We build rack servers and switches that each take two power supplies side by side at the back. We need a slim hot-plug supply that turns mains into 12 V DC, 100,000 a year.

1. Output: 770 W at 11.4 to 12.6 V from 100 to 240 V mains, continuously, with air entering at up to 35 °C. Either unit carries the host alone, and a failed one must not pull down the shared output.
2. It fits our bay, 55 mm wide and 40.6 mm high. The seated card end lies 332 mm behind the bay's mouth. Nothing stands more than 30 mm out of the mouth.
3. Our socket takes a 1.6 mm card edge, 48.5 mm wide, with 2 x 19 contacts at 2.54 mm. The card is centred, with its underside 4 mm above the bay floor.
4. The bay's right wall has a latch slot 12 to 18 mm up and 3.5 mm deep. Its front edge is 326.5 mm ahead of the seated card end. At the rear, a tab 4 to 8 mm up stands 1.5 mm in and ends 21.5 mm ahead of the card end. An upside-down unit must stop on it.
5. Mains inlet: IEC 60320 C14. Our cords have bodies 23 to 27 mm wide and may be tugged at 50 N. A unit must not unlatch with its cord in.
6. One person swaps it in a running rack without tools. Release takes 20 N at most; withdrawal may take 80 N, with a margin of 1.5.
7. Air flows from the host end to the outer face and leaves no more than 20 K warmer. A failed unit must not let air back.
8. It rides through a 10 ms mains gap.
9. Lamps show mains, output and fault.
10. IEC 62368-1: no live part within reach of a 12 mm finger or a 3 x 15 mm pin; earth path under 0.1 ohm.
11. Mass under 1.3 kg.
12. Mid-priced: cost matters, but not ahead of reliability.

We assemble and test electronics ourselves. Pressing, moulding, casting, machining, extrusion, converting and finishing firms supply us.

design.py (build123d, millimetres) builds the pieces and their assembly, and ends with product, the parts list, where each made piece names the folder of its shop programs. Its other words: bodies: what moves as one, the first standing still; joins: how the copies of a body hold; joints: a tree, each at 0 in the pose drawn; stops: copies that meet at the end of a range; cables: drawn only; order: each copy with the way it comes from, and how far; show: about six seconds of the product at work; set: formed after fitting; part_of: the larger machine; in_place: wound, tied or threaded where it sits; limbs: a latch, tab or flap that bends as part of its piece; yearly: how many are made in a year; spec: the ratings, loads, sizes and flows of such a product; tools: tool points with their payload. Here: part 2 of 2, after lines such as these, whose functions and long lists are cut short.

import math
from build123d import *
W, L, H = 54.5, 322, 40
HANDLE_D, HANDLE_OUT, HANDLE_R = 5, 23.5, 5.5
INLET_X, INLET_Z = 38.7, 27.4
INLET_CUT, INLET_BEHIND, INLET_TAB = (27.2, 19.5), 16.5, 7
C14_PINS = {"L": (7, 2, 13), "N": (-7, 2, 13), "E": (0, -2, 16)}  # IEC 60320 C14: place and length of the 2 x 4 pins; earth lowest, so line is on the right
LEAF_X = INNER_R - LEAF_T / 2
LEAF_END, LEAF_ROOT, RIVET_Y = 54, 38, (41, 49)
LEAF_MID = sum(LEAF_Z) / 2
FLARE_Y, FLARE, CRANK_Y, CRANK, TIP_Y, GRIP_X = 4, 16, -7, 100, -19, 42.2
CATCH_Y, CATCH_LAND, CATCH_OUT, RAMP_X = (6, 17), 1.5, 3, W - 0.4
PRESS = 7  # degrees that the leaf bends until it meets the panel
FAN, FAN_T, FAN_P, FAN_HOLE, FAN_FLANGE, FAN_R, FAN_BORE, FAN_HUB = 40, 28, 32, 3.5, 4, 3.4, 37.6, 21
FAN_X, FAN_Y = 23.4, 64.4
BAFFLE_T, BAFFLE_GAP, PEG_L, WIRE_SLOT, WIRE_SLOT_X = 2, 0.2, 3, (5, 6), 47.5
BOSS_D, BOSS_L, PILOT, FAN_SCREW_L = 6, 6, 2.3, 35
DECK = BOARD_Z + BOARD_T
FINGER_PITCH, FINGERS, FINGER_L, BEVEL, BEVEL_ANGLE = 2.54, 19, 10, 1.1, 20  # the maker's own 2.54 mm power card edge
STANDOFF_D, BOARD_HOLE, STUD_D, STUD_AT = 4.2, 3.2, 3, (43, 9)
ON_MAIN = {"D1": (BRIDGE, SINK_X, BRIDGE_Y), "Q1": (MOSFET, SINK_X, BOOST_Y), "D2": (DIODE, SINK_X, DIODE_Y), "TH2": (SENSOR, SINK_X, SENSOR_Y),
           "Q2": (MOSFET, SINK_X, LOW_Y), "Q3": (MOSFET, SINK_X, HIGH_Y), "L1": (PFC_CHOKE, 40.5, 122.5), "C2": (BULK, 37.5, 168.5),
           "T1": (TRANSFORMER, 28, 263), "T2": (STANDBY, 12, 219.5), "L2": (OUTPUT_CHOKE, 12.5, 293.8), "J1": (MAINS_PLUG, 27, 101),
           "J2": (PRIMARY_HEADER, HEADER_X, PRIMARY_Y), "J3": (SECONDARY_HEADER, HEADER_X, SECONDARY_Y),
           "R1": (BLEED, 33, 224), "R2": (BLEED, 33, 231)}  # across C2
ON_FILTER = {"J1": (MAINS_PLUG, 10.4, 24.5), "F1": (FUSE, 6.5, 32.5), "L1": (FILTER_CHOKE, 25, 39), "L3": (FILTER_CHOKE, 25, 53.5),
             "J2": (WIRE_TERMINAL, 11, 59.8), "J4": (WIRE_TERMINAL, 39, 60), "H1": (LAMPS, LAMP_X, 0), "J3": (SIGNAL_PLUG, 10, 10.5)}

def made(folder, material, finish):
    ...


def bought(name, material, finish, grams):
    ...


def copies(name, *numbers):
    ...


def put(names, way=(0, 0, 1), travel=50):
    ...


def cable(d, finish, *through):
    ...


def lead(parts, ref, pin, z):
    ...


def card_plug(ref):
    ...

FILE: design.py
def tab(pin):
    return [INLET_X + C14_PINS[pin][0], INLET_BEHIND + INLET_TAB - 1, INLET_Z + C14_PINS[pin][1]]


INLET_UNIT = "IEC 60320 C14 appliance inlet, 10 A 250 V, snap-in, 1 mm panel, solder tabs"
FAN_UNIT = "axial fan 40 x 28, 12 V 10 W 28 CFM 650 Pa, four-wire"
LAMP_UNIT = "LED indicator, three 3 mm lamps high, right-angle, 2 V 10 mA"

# Both transformers have reinforced insulation. With 19 uH of leakage in 120 uH, the tank rings at 100 kHz and gives 12 V at 110
MAIN_UNIT = "resonant transformer 800 W, 17:1+1, litz and copper plate, loss 9 W"
STANDBY_UNIT = "flyback transformer EE16, 12 V 1 A and 14 V bias, loss 0.5 W"
ON_FILTER_BOARD = ["Mains plug-2", "Fuse-1", *copies("Filter choke", 1, 2), *copies("Wire terminal", 1, 2), "Signal plug-1"]
ON_MAIN_BOARD = ["PFC choke-1", "Bulk capacitor-1", *copies("Bleed resistor", 1, 2), "Output choke-1", "Mains plug-1"]
CARD_PLUGS = ["Lamp plug-1", "Fan plug-1"]
DEVICES = ["Bridge rectifier-1", "Boost diode-1", "Sink thermistor-1", *copies("Power MOSFET", 1, 2, 3)]
INLET_COPIES = ["Inlet-1", *copies("Inlet pin", 1, 2), "Inlet earth pin-1"]
LAMP_COPIES = ["Lamp housing-1", "Amber LED-1", *copies("Green LED", 1, 2)]
X, Y, Z, LEFT, BACK, SINKING = [1, 0, 0], [0, 1, 0], [0, 0, 1], [-1, 0, 0], [0, -1, 0], [0, 0, -1]
SLOT_Y = FAN_Y + FAN_T + BAFFLE_T / 2

product = {
    "name": "770 W AC hot-plug server power supply",
    "yearly": 100000,
    "pieces": {
        "Base": made("base", "galvanised steel DX51D", "zinc steel"),
        "Cover": made("cover", "galvanised steel DX51D", "zinc steel"),
        "Handle": made("handle", "aluminium A380", "#26292a paint"),
        "Latch leaf": made("latch_leaf", "stainless steel 420", "stainless steel"),
        "Latch grip": made("latch_grip", "PC-ABS V0", "#f07818 plastic"),
        "Fan baffle": made("fan_baffle", "PBT-GF30 V0", "black plastic"),
        "Floor liner": made("floor_liner", "PC V0", "black plastic"),
        "Roof liner": made("roof_liner", "PC V0", "clear"),
        "Rating label": made("rating_label", "PET", "white plastic"),
        "Warning label": made("warning_label", "PET", "#e8e020 plastic"),
        "Input heat sink": made("input_sink", "aluminium 6063-T6", "aluminium"),
        "Filter board": made("filter_board", "FR4", "green plastic"),
        "Main board": made("main_board", "FR4", "green plastic"),
        "Primary card": made("primary_card", "FR4", "green plastic"),
        "Secondary card": made("secondary_card", "FR4", "green plastic"),
        "Inlet": bought(INLET_UNIT, "PA6 V0", "black plastic", 7),
        "Inlet pin": bought(INLET_UNIT, "brass", "nickel", 1.1),
        "Inlet earth pin": bought(INLET_UNIT, "brass", "nickel", 1.3),

        "Fan frame": bought(FAN_UNIT, "PBT-GF30 V0", "#303234 plastic", 22),
        "Fan rotor": bought(FAN_UNIT, "PBT-GF30 V0", "black plastic", 28),
        "Lamp housing": bought(LAMP_UNIT, "PA6 V0", "black plastic", 1),
        "Green LED": bought(LAMP_UNIT, "epoxy", "#3c8c58 plastic", 0.1),
        "Amber LED": bought(LAMP_UNIT, "epoxy", "#b08420 plastic", 0.1),
        "Fuse": bought("fuse 5 x 20, T12.5 A 250 V, leaded, sleeved", "ceramic", "black plastic", 1.5),
        "Filter choke": bought("common-mode choke 2 x 4 mH 10 A, loss 3 W", "ferrite and copper", "copper", 20),
        "PFC choke": bought("boost choke 600 uH 10 A, 27 mm powder ring, loss 7 W", "iron powder and copper", "copper", 62),
        "Bulk capacitor": bought("electrolytic capacitor 470 uF 450 V, 25 x 55, 105 C", "aluminium", "#2a2020 plastic", 42),
        "Bleed resistor": bought("metal film resistor 150 kOhm 5%, 2 W 500 V, loss 1.1 W", "ceramic", "#a04830 plastic", 0.6),

        "Transformer core": bought(MAIN_UNIT, "ferrite", "dark grey plastic", 55),
        "Transformer winding": bought(MAIN_UNIT, "copper and tape", "#d8b030 plastic", 50),
        "Standby core": bought(STANDBY_UNIT, "ferrite", "dark grey plastic", 4),
        "Standby winding": bought(STANDBY_UNIT, "copper and tape", "#d8b030 plastic", 4),
        "Bridge rectifier": bought("bridge rectifier GBU 25 A 600 V, loss 15 W", "epoxy", "black plastic", 4),
        "Boost diode": bought("silicon carbide diode 650 V 8 A, TO-220 full pack, loss 4 W", "epoxy", "black plastic", 2),
        "Power MOSFET": bought("MOSFET 600 V 60 mOhm, TO-220 full pack, loss 10 W", "epoxy", "black plastic", 2),  # the boost switch; the half bridge's two lose 4 W each
        "Sink thermistor": bought("NTC thermistor 10k in an M3 ring lug", "brass and epoxy", "black plastic", 0.6),
        "Output choke": bought("one-turn choke 100 nH 80 A, loss 0.6 W", "ferrite and copper", "dark grey plastic", 7),
        "Gap filler": bought("two-part thermal gap filler, 3 W/mK, dispensed", "silicone", "#d8a0a8 plastic", 11),
        "Sleeve": bought("heat-shrink sleeve 4.8 x 10, 600 V, as shrunk", "polyolefin V0", "black plastic", 0.1),
        "Wire terminal": bought("crimp board-in terminal, 0.5-1.5 mm2", "brass, tinned", "tin", 0.2),
        "Lamp plug": bought("angled header and plug, 4 poles at 2 mm, 2 A", "PA6 V0", "white plastic", 0.5),
        "Fan plug": bought("angled header and plug, 4 poles at 2.5 mm, 3 A", "PA6 V0", "white plastic", 0.7),
        "Fan fuse": bought("electronic fuse 12 V, limit set to 2 A, cuts a short in 1 us and latches off, 3 x 3", "epoxy", "black plastic", 0.03),
        "Mains plug": bought("header and plug, 2 poles at 7.92 mm, 10 A 250 V", "PA6 V0", "white plastic", 2),
        "Signal plug": bought("header and plug, 4 poles at 2 mm, 2 A", "PA6 V0", "white plastic", 0.5),
        "Primary header": bought("pin header 1x18, 2 mm pitch, angled, pins 3 and 4 left out", "brass", "black plastic", 0.6),
        "Secondary header": bought("pin header 1x18, 2 mm pitch, angled", "brass", "black plastic", 0.8),
        "Standoff": {"bought": "STANDOFF M3x4"},
        "Earth stud": {"bought": "STUD M3x8"},
        "Earth nut": {"bought": "ISO4032 M3"},
        "Toothed washer": bought("serrated lock washer DIN 6798 A, M3", "steel", "zinc steel", 0.1),
        "Earth terminal": bought("crimp ring terminal M3, bare, 0.5-1.5 mm2", "copper, tinned", "tin", 0.5),
        "Board screw": {"bought": "ISO7045 M3x5"},
        "Baffle screw": {"bought": "ISO7045 M3x6"},
        "Fan screw": {"bought": f"TAPPING 2.9x{FAN_SCREW_L}"},
        "Bridge screw": {"bought": "ISO7045 M3x8"},
        "Device screw": {"bought": "ISO7045 M3x6"},
        "Sink screw": {"bought": "ISO7045 M2.5x5"},
        "Handle screw": {"bought": "ISO7380 M2.5x6"},
        "Case screw": bought("countersunk screw M2.5x4, small head 3.8", "steel", "zinc steel", 0.15)
        | {"threads": [{"male": True, "d": 2.5, "pitch": 0.45, "from": [0, 0, -0.65], "to": [0, 0, -4]}]},
        "Rivet": bought("countersunk solid rivet 2.5 x 4, small head 3.8, as set", "steel", "zinc steel", 0.2) | {"set": True},
    },
    "bodies": {"case": [], "rotor": ["Fan rotor-1"]},
    "joins": [
        *[[name, "Base-1", "press"] for name in ["Earth stud-1", *copies("Standoff", *range(1, 8))]],  # clinched
        *[[name, "Latch leaf-1", "stake"] for name in copies("Rivet", 1, 2)],
        ["Latch grip-1", "Latch leaf-1", "overmould"], ["Inlet-1", "Base-1", "snap"],
        *[[sleeve, pin, "press"] for sleeve, pin in zip(copies("Sleeve", 1, 2, 3), INLET_COPIES[1:])], ["Gap filler-1", "Floor liner-1", "glue"],
        ["Floor liner-1", "Base-1", "glue"], *[[name, "Cover-1", "glue"] for name in ("Roof liner-1", "Rating label-1", "Warning label-1")],
        *[[name, "Filter board-1", "solder"] for name in [*ON_FILTER_BOARD, "Lamp housing-1"]],  # the lamps' leads are drawn on their housing
        *[[name, "Main board-1", "solder"] for name in [*ON_MAIN_BOARD, *DEVICES, "Transformer winding-1", "Standby winding-1", "Primary header-1", "Secondary header-1"]],
        *[[name, "Main board-1", "glue"] for name in ("PFC choke-1", "Bulk capacitor-1", "Primary card-1", "Secondary card-1")],  # too heavy or tall for their leads; the beads of silicone aren't drawn
        *[[name, "Lamp housing-1", "press"] for name in LAMP_COPIES[1:]],
        ["Primary header-1", "Primary card-1", "solder"], *[[name, "Secondary card-1", "solder"] for name in ["Secondary header-1", "Fan fuse-1", *CARD_PLUGS]],
    ],
    "joints": [{"name": "fan", "type": "hinge", "on": "case", "moves": "rotor", "at": [FAN_X, FAN_Y, H / 2], "axis": Y}],
    # The leaf bends along its length: about 15 N on the grip draw the catch in by 3.3. Here it turns about its root
    "limbs": [{"name": "latch", "of": "Latch leaf-1", "box": [[GRIP_X - 2, TIP_Y - 1, 0], [W + CATCH_OUT + 1, LEAF_ROOT, H]],
               "at": [LEAF_X, LEAF_ROOT, LEAF_MID], "axis": SINKING, "range": [0, PRESS], "with": ["Latch grip-1"]}],
    "stops": [{"joint": "latch", "at": PRESS, "between": ["latch", "Base-1"]}],
    "cables": [  # the last two are four wires each, in a sleeve rated for mains
        cable(2.2, "brown plastic", [tab("L"), Y], [[41, 31, 33], LEFT], [[15, 27, 33], LEFT], [lead(ON_FILTER, "J1", 0, 16.5), SINKING]),
        cable(2.2, "blue plastic", [tab("N"), Y], [[27.5, 30, 29.5], LEFT], [lead(ON_FILTER, "J1", 1, 16.5), SINKING]),
        cable(2.2, "#58a030 plastic", [tab("E"), Y], [[38, 30, 21], SINKING], [[37.8, 22, 16], BACK], [[28, 12, 7], [-1, -1, -1]], [[STUD_AT[0] - 10, STUD_AT[1], 3.4], X]),
        cable(2.2, "brown plastic", [lead(ON_FILTER, "J2", 0, 2), Z], [[22, 57, 35], X], [[WIRE_SLOT_X - 1.2, FAN_Y + 1, 37], Y], [[WIRE_SLOT_X - 1.2, SLOT_Y + BOSS_L, 37], Y],
              [[34, 104, 35], LEFT], [lead(ON_MAIN, "J1", 0, 16.5), SINKING]),
        cable(2.2, "blue plastic", [lead(ON_FILTER, "J4", 0, 2), Z], [[45, 61.5, 28], Z], [[WIRE_SLOT_X - 1.1, FAN_Y + 6, 34.7], Y], [[WIRE_SLOT_X - 1.1, SLOT_Y, 34.7], Y],
              [[39, 102, 30], LEFT], [lead(ON_MAIN, "J1", 1, 16.5), SINKING]),
        cable(2.4, "grey plastic", [[*ON_FILTER["J3"][1:], DECK + 8], Z], [[14, 22, 37], Y], [[WIRE_SLOT_X + 1.2, FAN_Y - 8, 37.2], Y], [[WIRE_SLOT_X + 1.2, SLOT_Y, 37.2], Y],
              [[50.4, 120, 36], Y], [[43.5, 196, 36.5], Y], [[43.5, 272, 37], Y], [card_plug("J2"), SINKING]),
        cable(2.4, "black plastic", [[FAN_X + FAN / 2, FAN_Y + 2, 26], X], [[WIRE_SLOT_X + 1.2, FAN_Y + 14, 34.8], Y], [[WIRE_SLOT_X + 1.2, SLOT_Y, 34.8], Y],
              [[50.4, 120, 33.4], Y], [[40.5, 196, 35], Y], [[40.5, 284, 37], Y], [card_plug("J3"), SINKING]),
    ],
    "order": [
        {"put": ["Base-1"]},
        put(["Earth stud-1", *copies("Standoff", *range(1, 8))], SINKING, 12),
        put("Handle-1", BACK, 20), put(copies("Handle screw", 1, 2), Y, 12),
        put("Toothed washer-1"), put("Earth terminal-1"), put("Earth nut-1"),
        put("Floor liner-1"),
        {"group": "inlet", "steps": [{"put": INLET_COPIES}, put(copies("Sleeve", 1, 2, 3), Y, 12)]},  # wired beforehand
        put("@inlet", BACK, 35),
        put(["Latch leaf-1", "Latch grip-1"], BACK, 70), put(copies("Rivet", 1, 2), X, 10),
        {"group": "filter", "steps": [{"put": ["Filter board-1"]}, put(ON_FILTER_BOARD), put(LAMP_COPIES)]},
        {"put": ["@filter"], "path": [[0, 2.5, 0], [0, 0, 2], [0, 9, 0], [0, 0, 45]]},
        put(copies("Board screw", 1, 2)),
        {"group": "sink", "steps": [{"put": ["Input heat sink-1"]}, put(DEVICES, X, 20), put(["Bridge screw-1", *copies("Device screw", *range(1, 6))], X, 20)]},
        {"group": "primary", "steps": [{"put": ["Primary card-1"]}, put("Primary header-1", X, 10)]},
        {"group": "secondary", "steps": [{"put": ["Secondary card-1"]}, put("Secondary header-1", X, 10), put(["Fan fuse-1", *CARD_PLUGS], LEFT, 10)]},
        {"group": "converter", "steps": [
            {"put": ["Main board-1"]}, put(ON_MAIN_BOARD), put("@sink"), put(copies("Sink screw", 1, 2), SINKING, 10),
            put(["Transformer core-1", "Transformer winding-1"]), put(["Standby core-1", "Standby winding-1"]), put("@primary"), put("@secondary")]},
        {"put": ["Gap filler-1"], "in_place": "poured"},
        {"put": ["@converter"], "path": [[0, 0, 3], [0, -14, 0], [0, 0, 50]]}, put(copies("Board screw", 3, 4, 5)),
        {"group": "blower", "steps": [{"put": ["Fan frame-1", "Fan rotor-1"]}, put("Fan baffle-1", Y, 10), put(copies("Fan screw", 1, 2), BACK, 40)]},
        put("@blower"), put(copies("Baffle screw", 1, 2)),
        {"group": "lid", "steps": [{"put": ["Cover-1"]}, put("Roof liner-1", SINKING)]},
        put("@lid"), put("Case screw-1", LEFT, 10), put(copies("Case screw", 2, 3, 4), X, 10), put("Case screw-5", Y, 15),
        put("Rating label-1", Z, 10), put("Warning label-1", Z, 10),
    ],
    "show": [{"move": {"latch": PRESS}, "seconds": 1}, {"move": {"latch": 0}, "seconds": 0.5}, {"light": True, "seconds": 1},
             {"move": {"fan": 2160}, "seconds": 3.5, "steady": True}],
    "part_of": "rack server",
    "spec": {
        "size": [L + FINGER_L + HANDLE_OUT + HANDLE_D / 2, W + CATCH_OUT, H], "grams": 1100, "watts": 770,
        "volts": 230,  # it takes 100 to 240; the losses are those at 100, where they are greatest
        "mates": [["Inlet-1", "C14"], ["Fan frame-1", "fan 40"]],
        "swap": {"pull": BACK, "grip": "Handle-1", "release": "latch", "tools": False},
        "air": {"in": Y, "watts": 85, "rise": 15}, "live": {"Input heat sink-1": 340},
        "loads": [{"on": "Handle-1", "newtons": 80, "way": BACK}, {"on": "Inlet-1", "newtons": 50, "way": BACK}, {"joint": "latch", "newtons": 50}],
    },
}
